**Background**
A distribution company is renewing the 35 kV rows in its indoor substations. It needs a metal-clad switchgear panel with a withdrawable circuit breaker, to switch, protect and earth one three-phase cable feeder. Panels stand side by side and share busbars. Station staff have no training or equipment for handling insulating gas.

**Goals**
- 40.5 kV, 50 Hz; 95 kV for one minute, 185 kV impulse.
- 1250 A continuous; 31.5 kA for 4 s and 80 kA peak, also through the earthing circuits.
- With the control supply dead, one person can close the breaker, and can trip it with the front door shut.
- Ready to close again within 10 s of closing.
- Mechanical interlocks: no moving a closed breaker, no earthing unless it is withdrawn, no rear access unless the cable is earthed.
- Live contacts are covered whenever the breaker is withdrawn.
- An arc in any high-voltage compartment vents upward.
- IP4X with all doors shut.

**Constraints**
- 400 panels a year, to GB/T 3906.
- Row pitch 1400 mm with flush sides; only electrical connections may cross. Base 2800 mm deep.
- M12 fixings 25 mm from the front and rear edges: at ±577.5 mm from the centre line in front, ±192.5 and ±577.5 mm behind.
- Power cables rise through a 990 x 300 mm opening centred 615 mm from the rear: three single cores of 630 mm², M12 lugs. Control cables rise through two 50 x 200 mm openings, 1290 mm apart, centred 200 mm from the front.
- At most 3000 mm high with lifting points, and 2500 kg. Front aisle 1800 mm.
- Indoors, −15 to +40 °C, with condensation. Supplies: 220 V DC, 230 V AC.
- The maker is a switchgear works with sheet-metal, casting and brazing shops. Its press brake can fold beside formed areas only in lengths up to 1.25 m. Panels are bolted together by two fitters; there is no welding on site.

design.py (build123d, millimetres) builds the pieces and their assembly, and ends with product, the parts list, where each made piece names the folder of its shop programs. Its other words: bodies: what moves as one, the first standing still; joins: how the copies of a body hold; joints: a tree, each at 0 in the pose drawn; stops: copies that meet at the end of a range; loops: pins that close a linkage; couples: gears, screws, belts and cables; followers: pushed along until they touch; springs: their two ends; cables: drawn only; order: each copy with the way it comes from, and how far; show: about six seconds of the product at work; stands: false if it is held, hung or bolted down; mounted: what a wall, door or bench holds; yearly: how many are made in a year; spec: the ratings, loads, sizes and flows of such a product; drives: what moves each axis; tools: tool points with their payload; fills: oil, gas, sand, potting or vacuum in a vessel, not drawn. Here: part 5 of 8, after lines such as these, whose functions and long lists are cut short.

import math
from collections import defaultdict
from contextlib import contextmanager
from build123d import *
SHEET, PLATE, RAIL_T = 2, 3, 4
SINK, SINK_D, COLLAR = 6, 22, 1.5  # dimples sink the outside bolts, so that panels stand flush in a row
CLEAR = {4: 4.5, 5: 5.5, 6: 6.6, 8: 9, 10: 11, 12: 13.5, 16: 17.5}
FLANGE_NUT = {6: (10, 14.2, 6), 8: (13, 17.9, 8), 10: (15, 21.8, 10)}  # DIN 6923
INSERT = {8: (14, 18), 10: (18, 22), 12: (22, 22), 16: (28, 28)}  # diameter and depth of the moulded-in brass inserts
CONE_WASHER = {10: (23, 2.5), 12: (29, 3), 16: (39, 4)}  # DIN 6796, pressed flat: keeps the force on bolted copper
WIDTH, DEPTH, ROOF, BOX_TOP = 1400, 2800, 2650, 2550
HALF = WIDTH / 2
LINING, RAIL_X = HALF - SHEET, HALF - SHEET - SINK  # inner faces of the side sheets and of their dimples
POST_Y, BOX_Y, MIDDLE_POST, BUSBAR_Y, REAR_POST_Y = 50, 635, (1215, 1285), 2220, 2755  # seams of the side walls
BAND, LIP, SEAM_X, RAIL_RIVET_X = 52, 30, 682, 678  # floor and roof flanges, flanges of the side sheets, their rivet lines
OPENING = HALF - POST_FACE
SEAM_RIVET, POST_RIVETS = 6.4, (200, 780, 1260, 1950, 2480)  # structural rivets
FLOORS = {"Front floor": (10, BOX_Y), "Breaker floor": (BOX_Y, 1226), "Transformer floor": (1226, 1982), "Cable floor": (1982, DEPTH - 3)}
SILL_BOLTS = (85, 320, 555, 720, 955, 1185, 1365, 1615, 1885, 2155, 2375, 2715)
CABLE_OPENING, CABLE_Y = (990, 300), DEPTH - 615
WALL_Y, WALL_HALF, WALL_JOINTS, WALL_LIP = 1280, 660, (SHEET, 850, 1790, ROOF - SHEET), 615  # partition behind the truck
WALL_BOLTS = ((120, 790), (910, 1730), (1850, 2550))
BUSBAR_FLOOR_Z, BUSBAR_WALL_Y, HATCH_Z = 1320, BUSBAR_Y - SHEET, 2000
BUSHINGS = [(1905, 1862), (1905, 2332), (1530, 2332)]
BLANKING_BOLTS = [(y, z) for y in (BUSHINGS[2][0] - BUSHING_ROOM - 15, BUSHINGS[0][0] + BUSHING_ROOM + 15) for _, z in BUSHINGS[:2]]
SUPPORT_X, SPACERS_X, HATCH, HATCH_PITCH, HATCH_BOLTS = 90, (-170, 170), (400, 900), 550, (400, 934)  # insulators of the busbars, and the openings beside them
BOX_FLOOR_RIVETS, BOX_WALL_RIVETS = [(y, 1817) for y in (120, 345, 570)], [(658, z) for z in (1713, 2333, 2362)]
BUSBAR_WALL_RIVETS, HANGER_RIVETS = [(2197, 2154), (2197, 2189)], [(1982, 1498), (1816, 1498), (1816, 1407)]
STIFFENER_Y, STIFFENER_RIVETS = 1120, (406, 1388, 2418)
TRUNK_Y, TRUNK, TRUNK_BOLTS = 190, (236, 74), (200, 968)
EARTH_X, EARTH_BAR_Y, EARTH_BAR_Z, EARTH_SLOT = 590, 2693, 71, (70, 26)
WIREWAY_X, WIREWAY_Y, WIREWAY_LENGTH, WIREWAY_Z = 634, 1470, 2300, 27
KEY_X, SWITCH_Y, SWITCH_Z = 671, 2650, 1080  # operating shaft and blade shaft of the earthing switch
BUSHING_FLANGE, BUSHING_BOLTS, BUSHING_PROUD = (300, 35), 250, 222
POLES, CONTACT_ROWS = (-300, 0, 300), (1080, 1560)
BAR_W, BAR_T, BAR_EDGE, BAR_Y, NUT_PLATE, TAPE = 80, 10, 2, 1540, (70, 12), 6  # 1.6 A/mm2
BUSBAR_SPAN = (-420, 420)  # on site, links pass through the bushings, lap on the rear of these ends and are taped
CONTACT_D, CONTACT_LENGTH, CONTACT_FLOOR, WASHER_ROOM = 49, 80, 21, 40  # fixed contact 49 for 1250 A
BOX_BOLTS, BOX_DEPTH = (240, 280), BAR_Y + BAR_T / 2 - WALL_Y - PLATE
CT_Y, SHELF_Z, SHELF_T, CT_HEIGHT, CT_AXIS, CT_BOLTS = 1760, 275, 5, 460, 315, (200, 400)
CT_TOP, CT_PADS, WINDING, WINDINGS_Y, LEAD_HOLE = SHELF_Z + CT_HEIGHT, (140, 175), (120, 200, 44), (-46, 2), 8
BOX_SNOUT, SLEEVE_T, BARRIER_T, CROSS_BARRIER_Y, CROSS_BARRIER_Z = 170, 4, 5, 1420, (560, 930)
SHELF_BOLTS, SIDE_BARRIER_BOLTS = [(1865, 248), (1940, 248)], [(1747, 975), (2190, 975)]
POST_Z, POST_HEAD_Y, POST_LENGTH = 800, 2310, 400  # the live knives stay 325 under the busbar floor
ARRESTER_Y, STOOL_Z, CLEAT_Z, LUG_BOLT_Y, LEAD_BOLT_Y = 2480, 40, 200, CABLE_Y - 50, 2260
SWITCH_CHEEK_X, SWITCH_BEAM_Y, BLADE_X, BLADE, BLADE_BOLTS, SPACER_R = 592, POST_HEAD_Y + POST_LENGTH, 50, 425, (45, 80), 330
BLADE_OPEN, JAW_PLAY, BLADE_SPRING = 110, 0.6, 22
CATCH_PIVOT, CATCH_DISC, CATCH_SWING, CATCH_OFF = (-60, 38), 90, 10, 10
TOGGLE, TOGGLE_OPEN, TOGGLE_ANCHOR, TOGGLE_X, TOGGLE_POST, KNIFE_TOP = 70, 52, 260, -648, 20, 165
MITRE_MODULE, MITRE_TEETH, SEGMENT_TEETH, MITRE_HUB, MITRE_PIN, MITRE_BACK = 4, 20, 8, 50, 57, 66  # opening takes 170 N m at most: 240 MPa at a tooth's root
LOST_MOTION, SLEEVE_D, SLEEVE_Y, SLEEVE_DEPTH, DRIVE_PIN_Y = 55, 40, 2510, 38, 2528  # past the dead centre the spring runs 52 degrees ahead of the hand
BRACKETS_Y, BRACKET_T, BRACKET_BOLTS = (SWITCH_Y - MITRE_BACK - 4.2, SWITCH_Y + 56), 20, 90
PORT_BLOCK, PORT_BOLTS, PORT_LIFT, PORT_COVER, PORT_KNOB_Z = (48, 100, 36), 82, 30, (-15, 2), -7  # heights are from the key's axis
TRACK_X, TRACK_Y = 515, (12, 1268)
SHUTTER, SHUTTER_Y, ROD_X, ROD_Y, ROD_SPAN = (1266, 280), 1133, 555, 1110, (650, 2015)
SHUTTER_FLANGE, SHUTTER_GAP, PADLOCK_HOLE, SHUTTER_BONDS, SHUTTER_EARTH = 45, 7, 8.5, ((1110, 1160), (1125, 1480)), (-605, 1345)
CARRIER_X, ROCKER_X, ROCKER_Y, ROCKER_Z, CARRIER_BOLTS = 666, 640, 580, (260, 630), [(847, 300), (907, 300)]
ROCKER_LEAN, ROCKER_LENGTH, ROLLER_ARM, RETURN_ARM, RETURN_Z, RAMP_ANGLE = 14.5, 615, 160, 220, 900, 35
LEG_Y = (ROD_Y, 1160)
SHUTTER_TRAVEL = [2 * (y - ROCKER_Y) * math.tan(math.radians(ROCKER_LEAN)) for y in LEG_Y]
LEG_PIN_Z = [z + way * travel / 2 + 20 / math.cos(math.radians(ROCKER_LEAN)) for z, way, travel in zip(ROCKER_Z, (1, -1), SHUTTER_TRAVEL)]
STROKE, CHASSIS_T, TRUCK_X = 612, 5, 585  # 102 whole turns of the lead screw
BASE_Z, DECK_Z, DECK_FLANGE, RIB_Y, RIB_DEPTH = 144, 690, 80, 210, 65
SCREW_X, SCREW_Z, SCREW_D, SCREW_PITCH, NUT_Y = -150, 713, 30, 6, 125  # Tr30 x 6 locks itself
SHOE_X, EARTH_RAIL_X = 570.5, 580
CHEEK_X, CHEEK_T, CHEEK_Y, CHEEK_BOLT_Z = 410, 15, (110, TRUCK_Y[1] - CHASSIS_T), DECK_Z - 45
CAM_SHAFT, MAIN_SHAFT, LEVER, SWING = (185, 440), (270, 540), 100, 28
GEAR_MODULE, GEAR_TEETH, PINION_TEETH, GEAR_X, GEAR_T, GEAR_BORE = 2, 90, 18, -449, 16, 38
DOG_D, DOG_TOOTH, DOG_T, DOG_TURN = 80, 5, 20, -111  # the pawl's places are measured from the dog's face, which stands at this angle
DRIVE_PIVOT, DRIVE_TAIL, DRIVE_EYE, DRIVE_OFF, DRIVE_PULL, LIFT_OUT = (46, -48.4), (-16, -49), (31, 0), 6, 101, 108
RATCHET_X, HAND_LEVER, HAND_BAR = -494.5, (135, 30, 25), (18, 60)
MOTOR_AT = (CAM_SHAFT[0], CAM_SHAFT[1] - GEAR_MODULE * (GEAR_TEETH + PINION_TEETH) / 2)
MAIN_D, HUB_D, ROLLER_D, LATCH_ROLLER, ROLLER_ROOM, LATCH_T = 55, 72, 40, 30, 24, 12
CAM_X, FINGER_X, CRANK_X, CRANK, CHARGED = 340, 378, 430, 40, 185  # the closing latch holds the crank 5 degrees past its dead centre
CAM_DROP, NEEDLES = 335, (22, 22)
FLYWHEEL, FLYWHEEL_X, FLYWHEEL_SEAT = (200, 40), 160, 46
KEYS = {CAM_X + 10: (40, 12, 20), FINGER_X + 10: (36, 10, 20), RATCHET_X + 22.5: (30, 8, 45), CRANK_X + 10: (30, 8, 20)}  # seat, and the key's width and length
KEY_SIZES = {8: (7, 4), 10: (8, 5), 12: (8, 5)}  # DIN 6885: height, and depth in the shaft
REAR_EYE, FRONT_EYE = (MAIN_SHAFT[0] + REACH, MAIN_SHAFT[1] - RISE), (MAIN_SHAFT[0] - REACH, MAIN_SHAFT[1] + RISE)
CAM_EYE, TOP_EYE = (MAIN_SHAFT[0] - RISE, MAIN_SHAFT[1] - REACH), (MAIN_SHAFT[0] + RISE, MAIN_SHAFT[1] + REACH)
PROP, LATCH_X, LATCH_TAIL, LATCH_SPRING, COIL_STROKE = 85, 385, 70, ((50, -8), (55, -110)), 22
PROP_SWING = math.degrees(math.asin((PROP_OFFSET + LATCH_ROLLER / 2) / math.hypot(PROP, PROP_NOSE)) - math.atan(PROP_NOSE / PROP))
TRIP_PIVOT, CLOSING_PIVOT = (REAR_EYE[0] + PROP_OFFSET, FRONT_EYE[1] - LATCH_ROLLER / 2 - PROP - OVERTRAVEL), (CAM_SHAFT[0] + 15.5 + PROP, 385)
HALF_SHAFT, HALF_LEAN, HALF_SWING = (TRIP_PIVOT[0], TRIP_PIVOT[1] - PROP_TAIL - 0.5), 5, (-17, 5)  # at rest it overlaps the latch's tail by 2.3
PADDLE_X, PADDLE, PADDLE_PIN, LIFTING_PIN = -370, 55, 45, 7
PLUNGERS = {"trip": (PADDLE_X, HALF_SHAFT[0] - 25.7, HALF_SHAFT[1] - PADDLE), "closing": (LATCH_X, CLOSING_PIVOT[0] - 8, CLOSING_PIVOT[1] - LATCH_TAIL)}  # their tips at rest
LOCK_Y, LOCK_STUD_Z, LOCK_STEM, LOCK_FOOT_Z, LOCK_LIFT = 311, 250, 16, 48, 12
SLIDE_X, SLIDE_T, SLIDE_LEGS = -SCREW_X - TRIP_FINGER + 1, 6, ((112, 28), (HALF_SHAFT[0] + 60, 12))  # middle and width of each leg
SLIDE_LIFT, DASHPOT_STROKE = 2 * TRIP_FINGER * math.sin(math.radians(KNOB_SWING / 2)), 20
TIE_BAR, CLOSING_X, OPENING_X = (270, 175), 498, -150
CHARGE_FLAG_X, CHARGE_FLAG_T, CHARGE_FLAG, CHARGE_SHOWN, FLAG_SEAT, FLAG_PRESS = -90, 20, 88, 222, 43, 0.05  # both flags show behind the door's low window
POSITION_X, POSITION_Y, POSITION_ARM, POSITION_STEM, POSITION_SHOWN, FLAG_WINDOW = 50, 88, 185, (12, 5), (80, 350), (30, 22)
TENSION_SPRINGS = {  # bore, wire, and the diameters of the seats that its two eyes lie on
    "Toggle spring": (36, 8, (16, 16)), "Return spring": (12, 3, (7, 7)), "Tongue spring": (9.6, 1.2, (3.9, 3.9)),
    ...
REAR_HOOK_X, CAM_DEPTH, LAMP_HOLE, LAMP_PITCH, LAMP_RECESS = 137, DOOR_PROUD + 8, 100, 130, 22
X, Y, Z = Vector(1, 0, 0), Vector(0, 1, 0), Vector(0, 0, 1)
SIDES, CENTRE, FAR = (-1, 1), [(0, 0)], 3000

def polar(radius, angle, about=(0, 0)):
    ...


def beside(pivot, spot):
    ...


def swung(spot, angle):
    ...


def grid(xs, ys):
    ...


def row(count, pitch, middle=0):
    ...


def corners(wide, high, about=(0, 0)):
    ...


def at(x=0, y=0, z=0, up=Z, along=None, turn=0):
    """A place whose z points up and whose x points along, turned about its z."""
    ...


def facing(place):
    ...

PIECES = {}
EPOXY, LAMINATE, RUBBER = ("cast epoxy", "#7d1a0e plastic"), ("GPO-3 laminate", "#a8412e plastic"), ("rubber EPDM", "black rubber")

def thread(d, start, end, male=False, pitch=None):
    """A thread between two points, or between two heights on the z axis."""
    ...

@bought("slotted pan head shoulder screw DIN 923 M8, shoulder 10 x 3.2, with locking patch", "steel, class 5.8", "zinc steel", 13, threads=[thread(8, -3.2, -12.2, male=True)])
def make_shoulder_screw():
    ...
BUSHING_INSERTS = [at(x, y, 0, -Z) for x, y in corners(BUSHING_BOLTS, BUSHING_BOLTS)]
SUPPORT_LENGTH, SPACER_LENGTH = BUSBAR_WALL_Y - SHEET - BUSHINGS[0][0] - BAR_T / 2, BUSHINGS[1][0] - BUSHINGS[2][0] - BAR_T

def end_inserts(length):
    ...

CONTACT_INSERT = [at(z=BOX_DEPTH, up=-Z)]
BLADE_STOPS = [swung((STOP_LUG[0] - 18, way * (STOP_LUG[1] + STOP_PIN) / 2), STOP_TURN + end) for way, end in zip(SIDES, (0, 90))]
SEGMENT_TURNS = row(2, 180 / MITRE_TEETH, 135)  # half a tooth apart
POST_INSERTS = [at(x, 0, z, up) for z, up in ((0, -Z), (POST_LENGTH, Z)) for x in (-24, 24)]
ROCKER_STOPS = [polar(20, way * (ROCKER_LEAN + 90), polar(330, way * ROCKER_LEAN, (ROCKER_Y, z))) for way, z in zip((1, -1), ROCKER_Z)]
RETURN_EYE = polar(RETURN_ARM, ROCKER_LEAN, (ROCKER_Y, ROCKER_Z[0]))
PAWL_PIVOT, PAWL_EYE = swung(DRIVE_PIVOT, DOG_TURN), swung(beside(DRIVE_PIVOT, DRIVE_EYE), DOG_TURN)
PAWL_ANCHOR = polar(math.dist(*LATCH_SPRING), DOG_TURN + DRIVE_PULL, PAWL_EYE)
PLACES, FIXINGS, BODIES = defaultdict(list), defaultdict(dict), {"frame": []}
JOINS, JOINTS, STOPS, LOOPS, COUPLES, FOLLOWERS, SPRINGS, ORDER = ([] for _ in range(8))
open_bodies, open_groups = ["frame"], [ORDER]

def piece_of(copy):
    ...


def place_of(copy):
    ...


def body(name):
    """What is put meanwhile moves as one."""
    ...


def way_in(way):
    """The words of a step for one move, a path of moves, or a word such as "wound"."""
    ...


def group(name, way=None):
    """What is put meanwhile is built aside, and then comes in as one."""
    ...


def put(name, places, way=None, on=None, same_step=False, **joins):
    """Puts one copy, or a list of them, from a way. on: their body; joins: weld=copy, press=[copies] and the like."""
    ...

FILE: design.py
def standard(name, sold_as, **words):
    PIECES.setdefault(name, {"bought": sold_as, **words})
    return name


def steel_grams(d, length):
    return round(0.0062 * d * d * length, 1)


def seat_in(copy, seat, d, deep, form=""):
    """Notes a hole for a fastening in the piece of a copy."""
    name, own = piece_of(copy), place_of(copy).inverse() * seat
    key = tuple(round(value, 1) + 0 for value in (own * Pos(0, 0, -deep / 2)).position)
    if form == "unit" and key not in FIXINGS[name]:
        PIECES[name].setdefault("threads", []).append(thread(d, own.position, (own * Pos(0, 0, -deep)).position))
    FIXINGS[name].setdefault(key, (own, d, 0, deep, form))


def pierce(seats, d, stack):
    """Takes holes through a stack of (copy, thickness), and gives the seats behind it."""
    for copy, t in stack:
        for seat in seats:
            seat_in(copy, seat, d, t)
        seats = [seat * Pos(0, 0, -t) for seat in seats]
    return seats


def nuts(d, seats, travel=12):
    name = standard(f"Nut M{d}", f"serrated flange nut M{d}, class 8, zinc plated, DIN 6923", material="steel, class 8", finish="zinc steel",
                    grams=steel_grams(d, 2.3 * d), threads=[thread(d, 0, FLANGE_NUT[d][2])])
    return put(name, seats, facing(seats[0]) * travel)


def sprung_nuts(d, seats, travel):
    t = CONE_WASHER[d][1]
    name = standard(f"Sprung nut M{d}", f"hex nut M{d}, class 8, with captive conical spring washer DIN 6796, zinc flake", material="steel, class 8", finish="zinc steel",
                    grams=steel_grams(d, 2.8 * d), threads=[thread(d, 0, t + 0.9 * d)])
    return put(name, seats, facing(seats[0]) * travel)


def screws(kind, d, length, seats, *stack, sunk=False, way=None, grip=0, **end):
    """Screws through a stack into nuts, or into tapped=, collar= or unit=(copy, depth), or insert=True. sunk: the first layer is dimpled.
    grip: the thickness of pieces that have their own holes."""
    size = f"M{d}x{length}"
    if kind == "Flange bolt":
        standard(f"{kind} {size}", f"hex flange bolt M{d} x {length}, class 8.8, zinc plated, DIN 6921", material="steel, class 8.8", finish="zinc steel",
                 grams=steel_grams(d, length + 3 * d), threads=[thread(d, 0, -length, male=True)])
    elif kind.startswith("Sprung"):
        standard(f"{kind} {size}", f"{'hex bolt' if kind == 'Sprung bolt' else 'socket cap screw'} M{d} x {length}, class 8.8, with captive conical spring washer DIN 6796, zinc flake",
                 material="steel, class 8.8", finish="zinc steel", grams=steel_grams(d, length + 3 * d), threads=[thread(d, 0, CONE_WASHER[d][1] - length, male=True)])
    else:
        standard(f"{kind} {size}", f"{'ISO4017' if kind == 'Hex bolt' else 'ISO4762'} {size}")
    heads = seats
    if sunk:
        (skin, t), *stack = stack
        for seat in seats:
            seat_in(skin, seat, CLEAR[d], t, "dimple")
        heads, seats = ([seat * Pos(0, 0, -deep) for seat in seats] for deep in (SINK, SINK + t))
    behind = [seat * Pos(0, 0, -grip) for seat in pierce(seats, CLEAR[d], stack)]
    new = put(f"{kind} {size}", heads, way or facing(heads[0]) * (length + 1))
    for form, target in end.items():
        for seat in behind if form != "insert" else ():
            seat_in(target[0], seat, d, target[1], "thread" if form == "tapped" else form)
    if not end:
        (sprung_nuts if kind == "Sprung bolt" else nuts)(d, [seat * Rot(180, 0, 0) for seat in behind], length + 1 - (heads[0].position - behind[0].position).length)
    return new


def rivets(seats, *stack, d=4.8):
    grip = sum(t for _, t in stack)
    length = next(length for length in (6, 8, 10, 12, 16, 20) if length >= grip + 0.8 * d)
    name = standard(f"Rivet {d}x{grip}", f"steel {'structural ' * (d == SEAM_RIVET)}blind rivet {d} x {length}, dome, set on a grip of {grip}", material="mild steel", finish="zinc steel",
                    grams=steel_grams(d, length + d), set=True)
    put(name, seats, facing(seats[0]) * (length + 2))
    for layer in stack:
        painted = "paint" in PIECES[piece_of(layer[0])]["finish"]  # the coat takes 0.16 of the hole
        seats = pierce(seats, d + (0.2 if painted else 0.1), [layer])


def studs(d, length, seats, sheet):
    """Clinches studs into a sheet from behind; the seats lie on its face."""
    name = standard(f"Clinch stud M{d}x{length}", f"self-clinching flush stud M{d} x {length}, knurled, zinc plated", material="steel, class 8.8", finish="zinc steel",
                    grams=steel_grams(d, length), threads=[thread(d, 1, length - SHEET, male=True)])
    pierce(seats, d, [(sheet, SHEET)])
    put(name, seats, facing(seats[0]) * -(length + 1), press=sheet)
    return seats


def nuts_on(d, seats, *stack, travel=15):
    """Holds a stack down on studs."""
    tops = [seat * Pos(0, 0, sum(t for _, t in stack)) for seat in seats]
    pierce(tops, CLEAR[d], stack)
    nuts(d, tops, travel)


def inserts(d, seats):
    name = standard(f"Insert M{d}", f"knurled blind brass insert M{d} for casting in", material="brass", finish="brass",
                    grams=steel_grams(INSERT[d][0], 0.8 * INSERT[d][1]), threads=[thread(d, 0, -INSERT[d][1])])
    return put(name, seats, same_step=bool(open_groups[-1]))


def insert_pockets(d, seats):
    add([seat * Solid.make_cylinder(INSERT[d][0] / 2, INSERT[d][1] + 3, Plane.XY.offset(-INSERT[d][1] - 3)) for seat in seats], mode=Mode.SUBTRACT)


def dowel(d, length, place, travel=0, way=None, **joins):
    return put(standard(f"Dowel {d}x{length}", f"ISO2338 {d}x{length}"), place, way or facing(place) * -(travel or length + 1), **joins)


def anchor_pin(d, length, place, host):
    name = standard(f"Anchor pin {d}x{length}", f"knurled pin {d} x {length} with a neck for a spring's loop", material="free-cutting steel", finish="zinc steel", grams=steel_grams(d, length))
    put(name, place, facing(place) * 20, press=host)


def shoulder_screw(seat, host, deep):
    """The pivot of a lever of 3 mm plate; the seat lies on its host's face."""
    seat_in(host, seat, 8, deep, "thread")
    put("Shoulder screw", seat * Pos(0, 0, PLATE + 0.2), facing(seat) * 14)


def grommets(hole, seats, sheet, t):
    name = standard(f"Grommet {hole}x{t}", f"open rubber grommet {hole - 6} for a {hole} hole, groove {t}", material=RUBBER[0], finish=RUBBER[1], grams=round(hole / 6))
    pierce(seats, hole, [(sheet, t)])
    put(name, seats, facing(seats[0]) * (t + 6), snap=sheet)


def joint(name, kind, on, spot, axis, span=None, moves=None, **words):
    JOINTS.append({"name": name, "type": kind, "on": on, "moves": moves or name, "at": tuple(spot), "axis": axis, **({"range": span} if span else {}), **words})


def stop(name, value, *between):
    STOPS.append({"joint": name, "at": value, "between": between})


def follower(name, toward, *between):
    FOLLOWERS.append({"joint": name, "between": between, "toward": toward})


def spring(name, start, end, way, pin=X):
    """Puts a spring from (body, point) to (body, point). A tension spring's eyes go round pins there, whose direction is pin."""
    a, b = Vector(start[1]), Vector(end[1])
    line = (b - a).normalized()
    place = at(*a, line)
    if name in TENSION_SPRINGS:
        _, wire, seats = TENSION_SPRINGS[name]
        place = at(*a, line, pin.cross(line)) * Pos(0, 0, -(seats[0] + wire) / 2)
    copy = put(name, place, way, on=start[0])
    SPRINGS.append({"copy": copy, "from": [start[0], a], "to": [end[0], b]})
    return copy


def on_side(side, spots, depth=0):
    """Seats at (y, z) on a side wall, facing out."""
    return [at(side * (HALF - depth), y, z, X * side) for y, z in spots]


def on_level(z, spots, up=Z):
    return [at(x, y, z, up) for x, y in spots]


def on_wall(y, spots, up=-Y):
    return [at(x, y, z, up) for x, z in spots]


def on_piece(copy, spots, z=0, turn=0):
    """Seats at (x, y) in a copy's own axes; turn=180 makes them face its -z."""
    return [place_of(copy) * Pos(x, y, z) * Rot(turn, 0, 0) for x, y in spots]


# ---------------------------------------------------------------- Layout: the cabinet
HANDS = {-1: "left", 1: "right"}


def pan_at(pans, y):
    return next(f"{name}-1" for name, (start, end) in pans.items() if start < y < end)


def floor_studs(d, length, spots):
    return [studs(d, length, [at(x, y, SHEET)], pan_at(FLOORS, y))[0] for x, y in spots]


def fit_base():
    middle = sum(TRACK_Y) / 2
    with group("floor pans"):
        put("Front floor", at())
        for name in list(FLOORS)[1:]:
            put(name, at(), same_step=True)
        track_studs = {side: floor_studs(8, 18, grid([side * (TRACK_X - 30)], [*row(2, 1110, middle), middle + side * 40])) for side in SIDES}
        duct_studs = {side: floor_studs(6, 18, grid([side * (WIREWAY_X - 13)], row(2, 1900, WIREWAY_Y))) for side in SIDES}
        lock_studs = floor_studs(8, 18, grid([LATCH_X + 27], (LOCK_Y - 35, LOCK_Y + STROKE + 35)))
        rail_studs = floor_studs(8, 35, grid([EARTH_X + 5], (300, 1060)))
        stool_studs, strip_studs = (floor_studs(8, 35, [(side * EARTH_X, 2565)]) for side in SIDES)
        gland_studs = [floor_studs(6, 18, grid(row(2, 800), [CABLE_Y + way * 168])) for way in SIDES]
        arrester_studs = floor_studs(8, 18, corners(720, 156, (0, ARRESTER_Y))[::3])
    for side in SIDES:
        sill = put("Sill", across(side * RAIL_X, (0, BAND / 2 + 1), -side), Z * 60)
        for y in SILL_BOLTS:
            screws("Hex bolt", 8, 10, on_side(side, [(y, BAND / 2 + 1)]), (pan_at(FLOORS, y), SHEET), sunk=True, tapped=(sill, RAIL_T))
        place = at(side * TRACK_X, middle, SHEET, Z, X * side)
        with group(f"{HANDS[side]} track", Z * 40):
            guide = put("Track guide", place)
            put("Track", place, X * side * 20, weld=guide)
        nuts_on(8, track_studs[side], (guide, RAIL_T))
        with group(f"{HANDS[side]} wireway", Z * 60):
            duct = put("Wireway", at(side * WIREWAY_X, WIREWAY_Y, SHEET, Z, X * side))
            grommets(25, [across(side * WIREWAY_X, (y, WIREWAY_Z), -side) for y in row(2, 580, WIREWAY_Y)[side < 0:]], duct, SHEET)
        nuts_on(6, duct_studs[side], (duct, SHEET))
    nuts_on(8, lock_studs, (put("Lock rail", at(LATCH_X, LOCK_Y, SHEET), Z * 40), RAIL_T))
    stool, strip = put("Earth stool", at(-EARTH_X), Z * 40), put("Earth strip", at(EARTH_X), Z * 40)
    nuts_on(8, rail_studs, (put("Earth rail", at(EARTH_RAIL_X, 0, SHEET + BAR_T), Z * 40), BAR_T), (strip, BAR_T))
    nuts_on(8, strip_studs, (strip, BAR_T), travel=24)
    nuts_on(8, stool_studs, (stool, BAR_T), travel=24)
    bar = put("Earth bar", at(0, EARTH_BAR_Y, EARTH_BAR_Z), Z * 40)
    for side, under in zip(SIDES, (stool, strip)):
        screws("Sprung bolt", 12, 40, on_piece(bar, [(side * EARTH_X, 0)], BAR_T / 2), (bar, BAR_T), (under, BAR_T))
    screws("Flange bolt", 10, 20, on_piece(bar, [(x + BLADE_X + 30, 0) for x in POLES], BAR_T / 2), tapped=(bar, BAR_T))  # for the braids
    with group("gland plate", Z * 60):
        plate = put("Gland plate", at(0, CABLE_Y, SHEET))
        put("Floor grommet", on_level(SHEET, grid(POLES, [CABLE_Y])), Z * 20, snap=plate)
    with group("cable support", Z * 60):
        support = put("Cable support", at(0, CABLE_Y + 60, SHEET + PLATE))
        for cleat in put("Cable cleat", on_level(CLEAT_Z, grid(POLES, [CABLE_Y])), Y * -20):
            screws("Flange bolt", 10, 20, [place_of(cleat) * at(0, 60 + PLATE, 0, Y)], (support, PLATE), unit=(cleat, 22))
    nuts_on(6, gland_studs[0], (plate, PLATE))
    nuts_on(6, gland_studs[1], (support, PLATE), (plate, PLATE))
    for number, x in enumerate(POLES):
        cleat = f"Cable cleat-{number + 1}"
        put("Feeder termination", at(x, CABLE_Y), Z * 260, clamp=cleat)
        screws("Cap screw", 8, 25, [across(x + 14, (CABLE_Y - 46, CLEAT_Z))], (cleat, 15.5), unit=(cleat, 12.5))
    with group("arresters", Z * 40):
        stand = put("Arrester stool", at(0, ARRESTER_Y, SHEET))
        for arrester in put("Surge arrester", on_level(STOOL_Z, grid(POLES, [ARRESTER_Y])), Z * 20):
            screws("Flange bolt", 12, 25, on_piece(arrester, CENTRE, -PLATE, 180), (stand, PLATE), unit=(arrester, 25))
    nuts_on(8, arrester_studs, (stand, PLATE))


def rivet_to_sill(side, sheet, ys):
    rivets(on_level(BAND + SHEET, grid([side * RAIL_RIVET_X], ys)), (sheet, SHEET), (f"Sill-{1 + (side > 0)}", RAIL_T), d=SEAM_RIVET)


def rivet_seam(side, y, heights, *sheets, up=-Y):
    rivets(on_wall(y, grid([side * SEAM_X], heights), up), *((sheet, SHEET) for sheet in sheets), d=SEAM_RIVET)


def fit_partitions():
    posts = [put(f"Middle post {HANDS[side]}", at(side * HALF, up=X), Z * 20) for side in SIDES]
    walls = []
    for name, heights in zip(("Lower partition", "Contact partition", "Upper partition"), WALL_BOLTS):
        walls.append(put(name, at(0, WALL_Y, 0, -Y), [Y * -8, Z * 70, Y * -200]))
        for side, post in zip(SIDES, posts):
            rivets(on_wall(WALL_Y, grid([side * OPENING], heights)), (walls[-1], PLATE), (post, SHEET), d=SEAM_RIVET)
    for below, above, z in zip(walls, walls[1:], WALL_JOINTS[1:]):
        rivets(on_level(z + PLATE, grid(row(2, 700), [WALL_Y + 23])), (above, PLATE), (below, PLATE))
    heaters = [put("Heater", at(0, y, 300, up), up * 20) for y, up in ((WALL_Y, -Y), (WALL_Y + PLATE, Y))]
    screws("Hex bolt", 6, 25, on_piece(heaters[0], grid((-83, 83), [0]), 4), (heaters[0], 4), (walls[0], PLATE), (heaters[1], 4))
    for x, branch in zip(POLES, ("Low branch bar", "Slanted branch bar", "Straight branch bar")):
        for z, way, name in zip(CONTACT_ROWS, SIDES, ("Dropper bar", branch)):
            place = at(x, WALL_Y + PLATE, z, Y, X * -way)
            with group(f"contact box {len(PLACES['Contact box']) + 1}", Y * 150):
                box = put("Contact box", place, Y * 300, overmould=inserts(16, [place * CONTACT_INSERT[0]]))
            screws("Flange bolt", 8, 35, on_piece(box, corners(*BOX_BOLTS), 30), (box, 30), collar=(walls[1], PLATE))
            bar = put(name, at(x), Z * way * 220)
            if name == branch:
                put(branch.replace("bar", "sleeve"), at(x), "threaded", glue=bar)
            contact = put("Fixed contact", at(x, BAR_Y - BAR_T / 2, z, -Y), Y * -400)
            screws("Sprung screw", 16, 60, on_piece(contact, CENTRE, CONTACT_FLOOR), (contact, CONTACT_FLOOR), (bar, BAR_T), insert=True)
    with group("busbar floor", Y * 1000):
        floor = put("Busbar floor", at(z=BUSBAR_FLOOR_Z))
        for x in row(2, POLES[2]):
            angle = put("Barrier angle", at(x + 2.5, 1900, BUSBAR_FLOOR_Z - SHEET), Z * -20)
            rivets(on_level(BUSBAR_FLOOR_Z, grid([x + 23], row(2, 380, 1900))), (floor, SHEET), (angle, SHEET))
        for side in SIDES:
            hanger = put("Floor hanger", at(side * LINING, 1899, BUSBAR_FLOOR_Z, X * -side, Y * -side), Z * 20)
            rivets(on_level(BUSBAR_FLOOR_Z + SHEET, grid([side * (LINING - 20)], row(2, 160, 1899))), (hanger, SHEET), (floor, SHEET))
    rivets(on_wall(WALL_Y, grid(row(2, 700), [BUSBAR_FLOOR_Z - 18])), (walls[1], PLATE), (floor, SHEET))


def fit_side(side):
    """One side wall; what is fixed to a sheet goes on before the sheet is stood on the sill."""
    hand, place, out, inward = HANDS[side], at(side * HALF, up=X), X * side * 260, X * -side * 20
    lining = lambda x, y, z=0: at(side * x, y, z, X * -side, Y * -side)
    post = f"Middle post {hand}-1"
    with group(f"{hand} breaker side", out):
        breaker = put(f"Breaker side {hand}", place)
        stiffener = put("Wall stiffener", lining(LINING, STIFFENER_Y), inward)
        rivets(on_side(side, grid(row(2, 80, STIFFENER_Y), STIFFENER_RIVETS)), (breaker, SHEET), (stiffener, SHEET))
    with group(f"{hand} front side", out):
        front = put(f"Front side {hand}", place)
        fit_side_terminals(side, front)
    trunk = put("Wire trunk", lining(RAIL_X, TRUNK_Y), [X * -side * 27, Y * -350])
    screws("Hex bolt", 8, 10, on_side(side, grid(row(2, 180, TRUNK_Y), TRUNK_BOLTS)), (front, SHEET), sunk=True, collar=(trunk, SHEET))
    with group(f"{hand} busbar side", out):
        busbar = put(f"Busbar side {hand}", place)
        barrier = put("Side barrier", across(side * (RAIL_X - 2.5) - 2.5, (0, 0)), inward)
        screws("Hex bolt", 8, 16, on_side(side, SIDE_BARRIER_BOLTS), (busbar, SHEET), (barrier, 5), sunk=True)
        if side > 0:
            plate = put("Blanking plate", across(LINING - 5, (0, 0)), inward)
            screws("Hex bolt", 6, 8, on_piece(plate, BLANKING_BOLTS, turn=180), (plate, 5), collar=(busbar, SHEET))
        for y, z in BUSHINGS if side < 0 else ():
            seat = at(-HALF, y, z, -X)
            with group(f"bushing {len(PLACES['Wall bushing']) + 1}", X * -200):
                put("Wall bushing", seat, X * -220, overmould=inserts(12, [seat * insert for insert in BUSHING_INSERTS]))
            screws("Hex bolt", 12, 20, [across(-LINING, spot) for spot in corners(BUSHING_BOLTS, BUSHING_BOLTS, (y, z))], (busbar, SHEET), insert=True)
    rear = put(f"Rear side {hand}", place, out)
    for sheet, ys in ((front, [400]), (breaker, [980]), (busbar, [1420, 2050]), (rear, [2480])):
        rivet_to_sill(side, sheet, ys)
    rivet_seam(side, BOX_Y - SHEET, (300, 820, 1300), front, breaker)
    rivet_seam(side, MIDDLE_POST[0] - SHEET, POST_RIVETS, breaker, post)
    rivet_seam(side, MIDDLE_POST[1] + SHEET, POST_RIVETS, busbar, post, up=Y)
    rivet_seam(side, BUSBAR_Y + SHEET, (200, 800), rear, busbar, up=Y)
    rivets(on_side(side, HANGER_RIVETS), (busbar, SHEET), (f"Floor hanger-{1 + (side > 0)}", SHEET))
    screws("Hex bolt", 8, 10, on_side(side, SHELF_BOLTS), (busbar, SHEET), sunk=True, tapped=("Transformer shelf-1", SHELF_T))


def fit_transformers():
    shelf = put("Transformer shelf", at(0, CT_Y, SHELF_Z), [Z * 80, X * 1400])
    for number, x in enumerate(POLES):
        place = at(x, CT_Y, SHELF_Z)
        with group(f"current transformer {number + 1}", X * (850 - x)):
            cast_in = [put("Primary bar", place)]
            cores = put("Ring core", [place * at(0, y + 5, CT_AXIS, Y) for y in WINDINGS_Y], same_step=True)  # one for metering, one for protection
            for core, y in zip(cores, WINDINGS_Y):
                cast_in += [core, put("Secondary winding", place * at(0, y, CT_AXIS, Y), "wound", glue=core)]
            resin = put("Transformer body", place, X * 240, overmould=cast_in)
        screws("Flange bolt", 10, 30, on_piece(resin, corners(*CT_BOLTS), 25), (resin, 25), tapped=(shelf, SHELF_T))
        feeder = put("Feeder bar", at(x), Z * 40)
        for way, bar in zip(SIDES, (f"Dropper bar-{number + 1}", feeder)):
            screws("Sprung bolt", 12, 35, on_level(CT_TOP + BAR_T, [(x, CT_Y + way * y) for y in CT_PADS]), (bar, BAR_T), tapped=(cast_in[0], 20))
        put("Dropper taping", at(x), "wound", glue=[f"Dropper bar-{number + 1}", resin])
        screws("Sprung bolt", 12, 40, on_level(CT_TOP + BAR_T, [(x, LUG_BOLT_Y)]), (feeder, BAR_T), (f"Feeder termination-{number + 1}", 10))
        screws("Flange bolt", 10, 20, on_level(CT_TOP, [(x, LEAD_BOLT_Y)], -Z), tapped=(feeder, BAR_T))  # for the arrester's lead


def fit_standoff(name, length, place, way):
    with group(f"{name.lower()} {len(PLACES[name]) + 1}", way):
        put(name, place, Z * 100, overmould=inserts(12, [place * seat for seat in end_inserts(length)]))


def fit_busbars():
    bars = []
    for x, (y, z), branch in zip(POLES, BUSHINGS, ("Low branch bar-1", "Slanted branch bar-1", "Straight branch bar-1")):
        bar = put("Main busbar", at(0, y, z, -Y), X * 1500)
        way = 1 if y > BAR_Y else -1
        plate = put("Nut plate", at(x, y - way * 1.5 * BAR_T, z, Y * -way), Y * -way * 20)
        screws("Sprung bolt", 12, 35, on_wall(y + way * BAR_T / 2, corners(40, 40, (x, z)), Y * way), (bar, BAR_T), (branch, BAR_T), tapped=(plate, NUT_PLATE[1]))
        put("Joint taping", at(x, y, z, Y * -way, X * way), "wound", glue=bar)
        put("End boot", at(BUSBAR_SPAN[1], y, z, -Y), X * 80, press=bar)
        bars.append(bar)
    for x in SPACERS_X:
        fit_standoff("Phase spacer", SPACER_LENGTH, at(x, BUSHINGS[2][0] + BAR_T / 2, BUSHINGS[2][1], Y), Z * 120)
        for bar, (y, z), way in zip(bars[1:], BUSHINGS[1:], (1, -1)):
            seat = at(x, y + way * BAR_T / 2, z, Y * way)
            put("Insulating cap", seat, Y * way * 20, press=screws("Flange bolt", 12, 30, [seat], (bar, BAR_T), insert=True))


def fit_phase_barriers():
    for number, x in reversed(list(enumerate(row(2, POLES[2])))):
        barrier = put("Phase barrier", across(x - 2.5, (0, 0)), [Z * -30, Y * 1200])
        rivets([across(x - 2.5, (y, BUSBAR_FLOOR_Z - 34), -1) for y in row(3, 170, 1900)], (barrier, 5), (f"Barrier angle-{number + 1}", SHEET))
    put("Cross barrier", at(0, CROSS_BARRIER_Y + BARRIER_T, 0, -Y), X * 1300, glue=["Phase barrier-1", "Phase barrier-2"])


def fit_door_catch(name, side, plate, door):
    pivot, middle, inward = beside((SWITCH_Y, SWITCH_Z), CATCH_PIVOT), side * (SWITCH_CHEEK_X - CATCH_OFF - 4), X * -side
    stud = put("Catch stud", across(side * SWITCH_CHEEK_X, pivot, -side), inward * 10, weld=plate)
    catch = put("Door catch", across(middle - 4, pivot), inward * 20, on=name)
    clip(across(middle - side * 4.2, pivot, -side), stud, -Y)
    joint(name, "hinge", "frame", (middle, *pivot), -X, (0, CATCH_SWING))
    follower(name, 1, catch, door, f"Catch disc-{1 + (side > 0)}")


def pin_mitre_gear(gear, spindle):
    dowel(10, MITRE_HUB, place_of(gear) * at(0, MITRE_HUB / 2, MITRE_PIN, -Y), press=spindle)


def fit_earthing_switch():
    axis = (SWITCH_Y, SWITCH_Z)
    eye, anchor = polar(TOGGLE, TOGGLE_OPEN, axis), (SWITCH_Y, SWITCH_Z - TOGGLE_ANCHOR)
    with body("earthing blades"):
        spindle = put("Blade shaft", across(0, axis))
        arms = {x: put("Blade arm", across(x, axis, turn=BLADE_OPEN * (x != REAR_HOOK_X - 11)), X * (700 - x), weld=spindle)
                for x in sorted([x + BLADE_X for x in POLES] + [REAR_HOOK_X - 11])}
        for side in SIDES:
            put("Catch disc", across(side * (SWITCH_CHEEK_X - CATCH_OFF - 4) - 4, axis), X * side * 100, weld=spindle)
    with group("left switch cheek", X * -120):
        left = put("Switch cheek", across(-SWITCH_CHEEK_X - 8, axis))
        stops = put("Stop pin", [across(-SWITCH_CHEEK_X - 8, beside(axis, spot)) for spot in BLADE_STOPS], X * 20, weld=left)
        put("Spring post", across(-SWITCH_CHEEK_X, anchor, -1), X * -20, weld=left)
        put("Large bush", across(-SWITCH_CHEEK_X - 12, axis), X * -30, press=left)
        fit_door_catch("plain door catch", -1, left, "Rear plain door-1")
    with group("right switch cheek", X * 120):
        right = put("Switch cheek", across(SWITCH_CHEEK_X, axis))
        put("Stop pin", [across(SWITCH_CHEEK_X + 8, beside(axis, spot), -1) for spot in BLADE_STOPS], X * -20, weld=right)
        for name, bush, collar, y in zip(("Gear bracket", "Shaft bracket"), ("Large bush", "Small bush"), (4, 3), BRACKETS_Y):
            put(bush, at(KEY_X, y + collar, SWITCH_Z, -Y), Y * 25, press=put(name, at(KEY_X, y, SWITCH_Z, -Y), X * 20, weld=right))
        put("Large bush", across(SWITCH_CHEEK_X + 12, axis, -1), X * 30, press=right)
        fit_door_catch("lock door catch", 1, right, "Rear lock door-1")
    with group("switch beam", Y * 30):
        beam = put("Switch beam", at(0, SWITCH_BEAM_Y, POST_Z, -Y))
        put("Beam foot", on_wall(REAR_POST_Y - SHEET, grid(row(2, 2 * 655), [POST_Z])), Y * 20, weld=beam)
    for plate in (left, right):
        screws("Flange bolt", 10, 20, on_wall(SWITCH_BEAM_Y + RAIL_T, grid([place_of(plate).position.X + 48], row(2, 60, POST_Z)), Y), (beam, RAIL_T), tapped=(plate, 8))
    for x in POLES:
        place = at(x, SWITCH_BEAM_Y, POST_Z, -Y)
        with group(f"sensing insulator {len(PLACES['Post insulator']) + 1}", Y * -30):
            rod = put("Sensing capacitor", place)
            put("Post insulator", place, Z * 100, overmould=[rod, *inserts(10, [place * seat for seat in POST_INSERTS])])
        screws("Flange bolt", 10, 20, on_wall(SWITCH_BEAM_Y + RAIL_T, grid(row(2, 48, x), [POST_Z]), Y), (beam, RAIL_T), insert=True)
    with body("earthing blades"):
        with group("toggle crank", X * -30):
            crank = put("Toggle crank", across(-619.2, axis, turn=TOGGLE_OPEN))
            put("Spring post", across(-604.2, eye, -1), X * -20, weld=crank)
        dowel(8, 45, place_of(crank) * at(0, 22.5, 7.5, -Y), press=spindle)
        pin_mitre_gear(put("Mitre gear", across(KEY_X, axis, -1, SEGMENT_TURNS[0]), X * 50), spindle)
        for x in (x + BLADE_X for x in POLES):
            jaw = polar(SPACER_R, BLADE_OPEN, axis)
            near = put("Earthing blade", across(x - 6, axis, turn=BLADE_OPEN), X * -20)
            put("Blade spacer", across(x, jaw), X * 20)
            far = put("Earthing blade", across(x + 8, axis, turn=BLADE_OPEN), X * 40)
            screws("Hex bolt", 10, 35, [across(x - 6, polar(r, BLADE_OPEN, axis), -1) for r in BLADE_BOLTS], (near, 6), (arms[x], 8), (far, 6))
            put("Blade spring", across(x + 14, jaw), X * 30)
            screws("Flange bolt", 10, 55, [across(x - 6, jaw, -1)], grip=20 + BLADE_SPRING)
    spring("Toggle spring", ("frame", (TOGGLE_X, *anchor)), ("earthing blades", (TOGGLE_X, *eye)), X * -60)
    plunger = limit_switch("earthed switch", across(-SWITCH_CHEEK_X - 8, polar(TOGGLE + 17, TOGGLE_OPEN + 90, axis), -1, TOGGLE_OPEN), (left, 8))
    with body("earthing"):
        gear = put("Mitre gear", at(KEY_X, *axis, -Y, turn=SEGMENT_TURNS[1]), X * 70)
        pin_mitre_gear(gear, put("Gear stub", at(KEY_X, SLEEVE_Y, SWITCH_Z, Y, turn=90 - LOST_MOTION / 2), Y * -200))
    joint("earthing", "hinge", "frame", (KEY_X, BRACKETS_Y[0] - BRACKET_T / 2, SWITCH_Z), -Y, (0, 90), after={"port slide": PORT_LIFT, "earthing key": LOST_MOTION})
    joint("earthing blades", "hinge", "frame", (0, *axis), X, (0, 90))
    COUPLES.append({"follows": "earthing blades", "drive": "earthing", "ratio": 1, "between": ["Mitre gear-1", "Mitre gear-2"]})
    follower("earthed switch", -1, plunger, crank)
    for end, pin in zip((0, 90), stops):
        stop("earthing", end, "Catch disc-1", pin)


def fit_earthing_knives():
    for number, x in enumerate(POLES):
        knife = put("Earthing contact", across(x + BLADE_X + 4, (POST_HEAD_Y, POST_Z)), Z * 100)
        screws("Sprung bolt", 10, 40, on_wall(POST_HEAD_Y - 18, grid(row(2, 48, x), [POST_Z])), (f"Feeder bar-{number + 1}", BAR_T), (knife, 8), insert=True)


def fit_earthing_shaft():
    """It goes in through the key port, with the slide lifted, and is pinned in the gear stub's slots."""
    spots = grid([BRACKETS_Y[0] - BRACKET_T / 2], row(2, BRACKET_BOLTS, SWITCH_Z))
    screws("Hex bolt", 8, 16, on_side(1, spots), ("Rear side right-1", SHEET), sunk=True, tapped=("Gear bracket-1", 17))
    with body("earthing key"):
        spindle = put("Earthing shaft", at(KEY_X, 0, SWITCH_Z, Y), {**way_in(Y * -2700), "aside": dict.fromkeys(BODIES["port slide"], Z * PORT_LIFT)})
        pin = dowel(10, SLEEVE_D, at(KEY_X, DRIVE_PIN_Y, SWITCH_Z + SLEEVE_D / 2, -Z), way=[Z * 45, X * -40, Z * 1700], press=spindle)
    joint("earthing key", "hinge", "earthing", (KEY_X, DRIVE_PIN_Y, SWITCH_Z), -Y, (0, LOST_MOTION), holds_by="hand", after={"port slide": PORT_LIFT})
    for end in (0, LOST_MOTION):
        stop("earthing key", end, pin, "Gear stub-1")


def fit_rockers(side):
    inward, hand = X * -side, HANDS[side]
    spot = lambda x, where, turn=0: across(side * x, where, -side, turn)
    carrier = put("Rocker carrier", across(side * (CARRIER_X + RAIL_T / 2) - RAIL_T / 2, (0, 0)))
    pivots = put("Rocker pivot", [spot(CARRIER_X, (ROCKER_Y, z)) for z in ROCKER_Z], inward * 10, weld=carrier)
    pins = put("Return pin", [spot(CARRIER_X + RAIL_T, where) for where in (*ROCKER_STOPS, (RETURN_EYE[0], RETURN_Z))], inward * 10, weld=carrier)
    for number, (level, way) in enumerate((("lower", 1), ("upper", -1))):
        name, pivot = f"{hand} {level} rocker", (ROCKER_Y, ROCKER_Z[number])
        eye = polar(ROLLER_ARM, way * ROCKER_LEAN, pivot)
        with body(name), group(name, inward * 40):
            rocker = put("Rocker", spot(ROCKER_X + 3, pivot, way * ROCKER_LEAN))
            put("Rocker hub", across(side * ROCKER_X, pivot, side), inward * -10, weld=rocker)
            if way > 0:
                put("Rocker pin", across(side * ROCKER_X, RETURN_EYE, side), inward * -10, weld=rocker)
            stud = put("Roller stud", spot(ROCKER_X, eye), inward * 10, weld=rocker)
            roller = put("Shutter roller", spot(ROCKER_X - 25, eye), inward * 25)
            clip(spot(ROCKER_X - 39.2, eye), stud, Y)
        clip(spot(ROCKER_X - 0.2, pivot), pivots[number], -Y)
        joint(name, "hinge", "frame", (side * (ROCKER_X + 11), *pivot), X * -way, (0, 2 * ROCKER_LEAN))
        stop(name, 0, rocker, pins[number])
        follower(name, -1, roller, f"Shutter ramp-{len(PLACES['Rocker'])}")
    x = side * (CARRIER_X + ROCKER_X + 6) / 2
    spring("Return spring", ("frame", (x, RETURN_EYE[0], RETURN_Z)), (f"{hand} lower rocker", (x, *RETURN_EYE)), Y * -40)
    return carrier


def fit_shutters():
    for side in SIDES:
        with group(f"{HANDS[side]} shutter drive", [Z * 10, X * -side * 200]):
            carrier = fit_rockers(side)
        for where in CARRIER_BOLTS:
            spacer = put("Carrier spacer", across(side * RAIL_X, where, -side), [Z * 660, X * -side * 200])
            screws("Hex bolt", 8, 30, on_side(side, [where]), (f"Breaker side {HANDS[side]}-1", SHEET), (spacer, RAIL_X - CARRIER_X - RAIL_T), sunk=True, tapped=(carrier, RAIL_T))
    with group("shutters", [Y * -60, Z * 2300]):
        rods = put("Guide rod", on_level(ROD_SPAN[0], grid(row(2, 2 * ROD_X), [ROD_Y])))
        for level, z, way in zip(("lower", "upper"), CONTACT_ROWS, SIDES):
            with body(f"{level} shutter"), group(f"{level} shutter", Z * 1700):
                shutter = put("Shutter", at(0, SHUTTER_Y, z, -Y))
                for side in SIDES:
                    put(f"{level.capitalize()} leg", across(side * (SHUTTER[0] / 2 + 3) - 3, (0, 0)), X * side * 10, weld=shutter)
                for end in SIDES:
                    put("Shutter bush", on_level(z + end * (SHUTTER[1] / 2 + 1), grid(row(2, 2 * ROD_X), [ROD_Y]), Z * -end), Z * end * 15, snap=shutter)
        brackets = []
        for z, way in zip(ROD_SPAN, SIDES):
            for side, rod in zip(SIDES, rods):
                brackets.append(put("Rod bracket", at(side * ROD_X, WALL_Y, z, -Y, X * -way), Z * way * 10))
                screws("Flange bolt", 8, 20, [at(side * ROD_X, ROD_Y, z + way * 5, Z * way)], (brackets[-1], 5), tapped=(rod, 18))
    for bracket, wall in zip(brackets, ["Lower partition-1"] * 2 + ["Upper partition-1"] * 2):
        screws("Hex bolt", 8, 12, on_piece(bracket, [(0, -35), (0, -68)], 5), (bracket, 5), collar=(wall, PLATE))
    screws("Flange bolt", 6, 10, on_wall(WALL_Y, [SHUTTER_EARTH]), collar=("Contact partition-1", PLATE))  # for both braids
    for number, (level, way) in enumerate((("lower", -1), ("upper", 1))):
        with body(f"{level} shutter") as name:
            pins = [dowel(10, 16, across(side * SHUTTER[0] / 2, (LEG_Y[number], LEG_PIN_Z[number]), side), 150, press=f"{level.capitalize()} leg-{1 + (side > 0)}") for side in SIDES]
            screws("Hex bolt", 6, 8, [across(-SHUTTER[0] / 2 - 6, SHUTTER_BONDS[number], -1)], tapped=(f"{level.capitalize()} leg-1", 6))  # for its braid
        joint(name, "slide", "frame", (0, ROD_Y, CONTACT_ROWS[number]), Z * way, (0, SHUTTER_TRAVEL[number]))
        follower(name, -way, pins[0], f"Rocker-{number + 1}")

def fit_busbar_wall():
    hatches = grid(row(2, HATCH_PITCH, SUPPORT_X), [HATCH_Z])
    with group("busbar wall", [X * 40, Z * 1400]):
        wall = put("Busbar wall", at(0, BUSBAR_WALL_Y, 0, -Y))
        strips = put("Hatch strip", on_wall(BUSBAR_WALL_Y - SHEET, grid([SUPPORT_X], row(2, HATCH_BOLTS[1], HATCH_Z))), Y * -50, weld=wall)
        post = put("Busbar post", at(SUPPORT_X, BUSBAR_WALL_Y, 0, Y, -X), Y * 20)
        rivets(on_piece(post, grid([0], (BUSBAR_FLOOR_Z + 30, ROOF - 30)), RAIL_T), (post, RAIL_T), (wall, SHEET), d=SEAM_RIVET)
    rivets(on_wall(BUSBAR_WALL_Y, grid(row(2, 700), [BUSBAR_FLOOR_Z - 18]), Y), (wall, SHEET), ("Busbar floor-1", SHEET))
    for number, (y, z) in enumerate(BUSHINGS[:2]):
        fit_standoff("Busbar insulator", SUPPORT_LENGTH, at(SUPPORT_X, y + BAR_T / 2, z, Y), [Z * 88, Y * -10, Z * 52, Y * -40, X * 800])
        screws("Flange bolt", 12, 30, on_wall(y - BAR_T / 2, [(SUPPORT_X, z)]), (f"Main busbar-{number + 1}", BAR_T), insert=True)
        screws("Flange bolt", 12, 25, on_piece(post, [(0, z)], RAIL_T), (post, RAIL_T), (wall, SHEET), insert=True)
    for spot in hatches:
        hatch = put("Busbar hatch", on_wall(BUSBAR_WALL_Y, [spot], Y)[0], Y * 20)
        for strip, z in zip(strips, row(2, HATCH_BOLTS[1], HATCH_Z)):
            screws("Flange bolt", 6, 10, on_wall(BUSBAR_WALL_Y + SHEET, grid(row(2, HATCH_BOLTS[0], spot[0]), [z]), Y), (hatch, SHEET), (wall, SHEET), tapped=(strip, RAIL_T))


def rivet_cross_walls(side):
    front, breaker, busbar, rear = (f"{name} side {HANDS[side]}-1" for name in ("Front", "Breaker", "Busbar", "Rear"))
    for spots, sheet, wall in ((BOX_FLOOR_RIVETS, front, "Box floor-1"), (BOX_WALL_RIVETS, breaker, "Box wall-1"), (BUSBAR_WALL_RIVETS, busbar, "Busbar wall-1")):
        rivets(on_side(side, spots), (sheet, SHEET), (wall, SHEET))
    rivet_seam(side, BOX_Y - SHEET, (1780, 2100, 2440), front, breaker, "Box wall-1")
    rivet_seam(side, BUSBAR_Y + SHEET, (1400, 1760, 2120, 2500), rear, busbar, "Busbar wall-1", up=Y)


# ---------------------------------------------------------------- Layout: the breaker truck

def across(x, spot, side=1, turn=0):
    """A place at (y, z) whose z runs across the panel; turn is the angle of its x in the side view."""
    return at(x, *spot, X * side, turn=turn * side)


def limit_switch(name, place, host, pressed=0, kind="Limit switch"):
    """The plunger's free tip lies at the origin of place, pointing along its y."""
    case = put(f"{kind} body", place, facing(place) * 30)
    plunger = put(f"{kind} plunger", place * Pos(0, -pressed, 0), on=name, same_step=True)
    screws("Cap screw", 4, 30, on_piece(case, grid((-10, 10), [-55]), 25), (case, 25), tapped=host)
    joint(name, "slide", open_bodies[-1], (place * Pos(0, -30, 12.5)).position, -Plane(place).y_dir, (-pressed, 6 - pressed))
    return plunger


def shaft_key(x):
    d, wide, length = KEYS[x]
    high, deep = KEY_SIZES[wide]
    name = standard(f"Shaft key {wide}x{length}", f"parallel key DIN6885 B {wide} x {high} x {length}, steel C45", material="steel C45", finish="steel",
                    grams=round(0.00785 * wide * high * length))
    return put(name, at(x, CAM_SHAFT[0] + d / 2 - deep, CAM_SHAFT[1], Y), Y * 10)


def clip(place, pin, way):
    """A retaining clip, pushed on from a way."""
    return put("Retaining clip", at(*place.position, facing(place), -way), way * 20, snap=pin)


def fit_cam_shaft():
    with body("charging"), group("cam shaft"):
        spindle = put("Cam shaft", across(0, CAM_SHAFT))
        shaft_key(CAM_X + 10)
        put("Closing cam", across(CAM_X, CAM_SHAFT), X * 330, press=spindle)
        put("Flywheel", across(FLYWHEEL_X, CAM_SHAFT), X * -720, press=spindle)
        put("Charge flag", across(CHARGE_FLAG_X, CAM_SHAFT, turn=CHARGE_SHOWN - CHARGED), X * -450, press=spindle)
        shaft_key(FINGER_X + 10)
        put("Stop finger", across(FINGER_X, CAM_SHAFT), X * 90, press=spindle)


def fit_main_shaft():
    """Levers for the trip latch and dashpot, opening spring, racking pawl, cam roller and auxiliary switch, and a fork for each pole. Cam and latch work next to the bearings."""
    rear, front, down = -SWING / 2, 180 - SWING / 2, -90 - SWING / 2
    latch, cam = (row(2, ROLLER_ROOM + 8, middle - 4) for middle in (-LATCH_X, CAM_X + 10))
    arms = [("Shaft lever", x, turn) for x, turn in ((OPENING_X - 30, rear), (SCREW_X - 4, front), (OPENING_X + 22, rear), (cam[0], down), (cam[1], down), (394, rear))]
    arms += [("Latch lever", x, rear) for x in latch] + [("Pole fork", x + step, rear) for x in POLES for step in (-23, 15)] + [("Position arm", POSITION_X - RAIL_T / 2, front)]
    with body("main shaft"), group("main shaft", Vector(0, 200, 40)):
        spindle = put("Main shaft", across(0, MAIN_SHAFT))
        for name, x, turn in sorted(arms, key=lambda arm: arm[1]):
            put(name, across(x, MAIN_SHAFT, turn=turn), X * (470 - x), weld=spindle)
        for name, x, eye, way in (("Cam roller", cam[0], CAM_EYE, -Z), ("Latch roller", latch[0], REAR_EYE, Y), ("Latch roller", latch[0], TOP_EYE, Z)):
            with group(f"roller {len(PLACES['Needle bearing']) + 1}", way * 60):
                roller = put(name, across(x + 8.2, eye))
                put("Needle bearing", across(x + 8 + (ROLLER_ROOM - NEEDLES[1]) / 2, eye), X * 30, press=roller)
            clip(across(x + ROLLER_ROOM + 16.1, eye), put("Roller pin", across(x, eye), X * -46), way)


def fit_on_stud(name, moving, pivot, place, plate):
    """A flat piece on a stud on the inner face of the spring cheek."""
    stud = put("Latch stud", across(CHEEK_X, pivot, -1), X * -20, press=plate)
    piece = put(name, place, X * -30, on=moving)
    clip(across(LATCH_X - LATCH_T / 2 - 0.2, pivot, -1), stud, Y)
    return piece


def fit_return_spring(name, moving, x, pivot, plate, turn=0):
    side, peg, eye = math.copysign(1, x), beside(pivot, LATCH_SPRING[1]), beside(pivot, swung(LATCH_SPRING[0], turn))
    anchor_pin(10, CHEEK_X + CHEEK_T + 10 - abs(x), across(side * (CHEEK_X + CHEEK_T), peg, -side), plate)
    spring(name, ("truck", (x, *peg)), (moving, (x, *eye)), X * -side * 30)


def fit_coil(name, side, *stack):
    x, y, z = PLUNGERS[name]
    place = at(x, y, z, Y, X * side)
    case = put("Coil case", place, X * -side * 60)
    plunger = put("Coil plunger", place, on=f"{name} coil", same_step=True)
    screws("Hex bolt", 6, sum(t for _, t in stack) + 10, [across(side * (CHEEK_X + CHEEK_T), (y - back, z), side) for back in (27, 57)], *stack, unit=(case, 12))
    joint(f"{name} coil", "slide", "truck", place.position, Y, (0, COIL_STROKE))
    return plunger


def fit_trip(plate, latch, spindle):
    fit_return_spring("Prop spring", "trip latch", -LATCH_X, TRIP_PIVOT, plate, PROP_SWING)
    fit_return_spring("Paddle spring", "half shaft", PADDLE_X, HALF_SHAFT, plate)
    _, y, z = PLUNGERS["trip"]
    plunger = fit_coil("trip", -1, (plate, CHEEK_T), (put("Coil spacer", across(-CHEEK_X, (y - 42, z)), X * 20), LATCH_X + PADDLE_X))
    joint("trip latch", "hinge", "truck", (-LATCH_X, *TRIP_PIVOT), X, (-PROP_SWING, 0))
    joint("half shaft", "hinge", "truck", (-CHEEK_X - 8, *HALF_SHAFT), X, HALF_SWING)
    follower("trip latch", -1, latch, "Latch roller-1")
    follower("half shaft", -1, spindle, latch, "Trip paddle-1", plunger, "Dowel 6x80-1", "Trip slide-1")


def fit_half_shaft():
    with body("half shaft"), group("half shaft", Z * -60):
        spindle = put("Half shaft", across(0, HALF_SHAFT, turn=-HALF_LEAN))
        put("Trip paddle", across(PADDLE_X - LATCH_T / 2, HALF_SHAFT), X * -70)
        for x, length, back, angle in ((PADDLE_X, 32, 16, PADDLE_PIN), (SLIDE_X, 80, 8, LIFTING_PIN)):
            dowel(6, length, at(x, *polar(-back, angle, HALF_SHAFT), Vector(0, *polar(1, angle))), press=spindle)
    return spindle


def fit_closing_release(plate):
    face = LATCH_X - LATCH_T / 2
    latch = fit_on_stud("Closing latch", "closing latch", CLOSING_PIVOT, across(face, CLOSING_PIVOT), plate)
    rod = fit_on_stud("Lock rod", "lock rod", (LOCK_Y, LOCK_STUD_Z), across(face, (LOCK_Y, 0)), plate)
    fit_return_spring("Latch spring", "closing latch", LATCH_X, CLOSING_PIVOT, plate)
    joint("closing latch", "hinge", "truck", (LATCH_X, *CLOSING_PIVOT), X, (0, 20))
    joint("lock rod", "slide", "truck", (LATCH_X, LOCK_Y, BASE_Z), Z, (0, LOCK_LIFT + 2))
    follower("closing latch", -1, latch, fit_coil("closing", 1, (plate, CHEEK_T)))
    follower("lock rod", -1, rod, "Lock rail-1")


def fit_dashpot(plate):
    place = at(-LATCH_X, TOP_EYE[0] + 18, TOP_EYE[1], -Y)
    case = put("Dashpot case", place, Y * 200)
    plunger = put("Dashpot plunger", place, on="dashpot", same_step=True)
    screws("Flange bolt", 12, 30, [across(-CHEEK_X - CHEEK_T, (TOP_EYE[0] + back, TOP_EYE[1]), -1) for back in (50, 105)], (plate, CHEEK_T), unit=(case, 17))
    joint("dashpot", "slide", "truck", place.position, -Y, (0, DASHPOT_STROKE))
    follower("dashpot", 1, plunger, "Latch roller-2")
    stop("main shaft", 0, "Latch lever-1", case)


def fit_opening_spring():
    """One eye is slid along the tie bar, and the lever pin goes through the other."""
    with group("tie bar", (Vector(0, *TIE_BAR) - Vector(0, *REAR_EYE)) * 1.3):
        bar = put("Tie bar", across(0, TIE_BAR))
        spring("Opening spring", ("truck", (OPENING_X, *TIE_BAR)), ("main shaft", (OPENING_X, *REAR_EYE)), X * -300)
    with body("main shaft"):
        clip(across(OPENING_X + 30.1, REAR_EYE), put("Lever pin", across(OPENING_X - 30, REAR_EYE), X * -66), Y)
    return bar


def fit_charging_gear():
    middle = GEAR_X - DRIVE_OFF - LATCH_T / 2
    pivot, eye, peg = (beside(CAM_SHAFT, spot) for spot in (PAWL_PIVOT, PAWL_EYE, PAWL_ANCHOR))
    with body("charging gear"), group("charging gear", X * -90):
        gear = put("Charging gear", across(GEAR_X, CAM_SHAFT))
        put("Gear bush", across(GEAR_X, CAM_SHAFT), X * 30, press=gear)
        stud = put("Pawl stud", across(GEAR_X, pivot, -1), X * -20, press=gear)
        anchor_pin(10, 36, across(middle + 27, peg, -1), gear)
    put("Charging pinion", across(GEAR_X - 2, MOTOR_AT, turn=90), X * -30, on="motor", press="Motor shaft-1")
    with body("charging"):
        shaft_key(RATCHET_X + 22.5)
        dog = put("Drive dog", across(GEAR_X - DOG_T - 0.2, CAM_SHAFT), X * -60, press="Cam shaft-1")
    pawl = put("Drive pawl", across(middle - LATCH_T / 2, pivot, turn=DOG_TURN), X * -30, on="drive pawl")
    with body("charging gear"):
        clip(across(middle - LATCH_T / 2 - 0.2, pivot, -1), stud, -Y)
    spring("Latch spring", ("charging gear", (middle, *peg)), ("drive pawl", (middle, *eye)), X * -30)
    pin = dowel(12, 55, across(-CHEEK_X - 55, polar(LIFT_OUT, 0, CAM_SHAFT)), 20, press="Motor cheek-1")
    joint("charging gear", "hinge", "truck", (GEAR_X + GEAR_T / 2, *CAM_SHAFT), X)
    joint("drive pawl", "hinge", "charging gear", (middle, *pivot), -X, (0, 12))
    follower("drive pawl", -1, pawl, dog, pin)
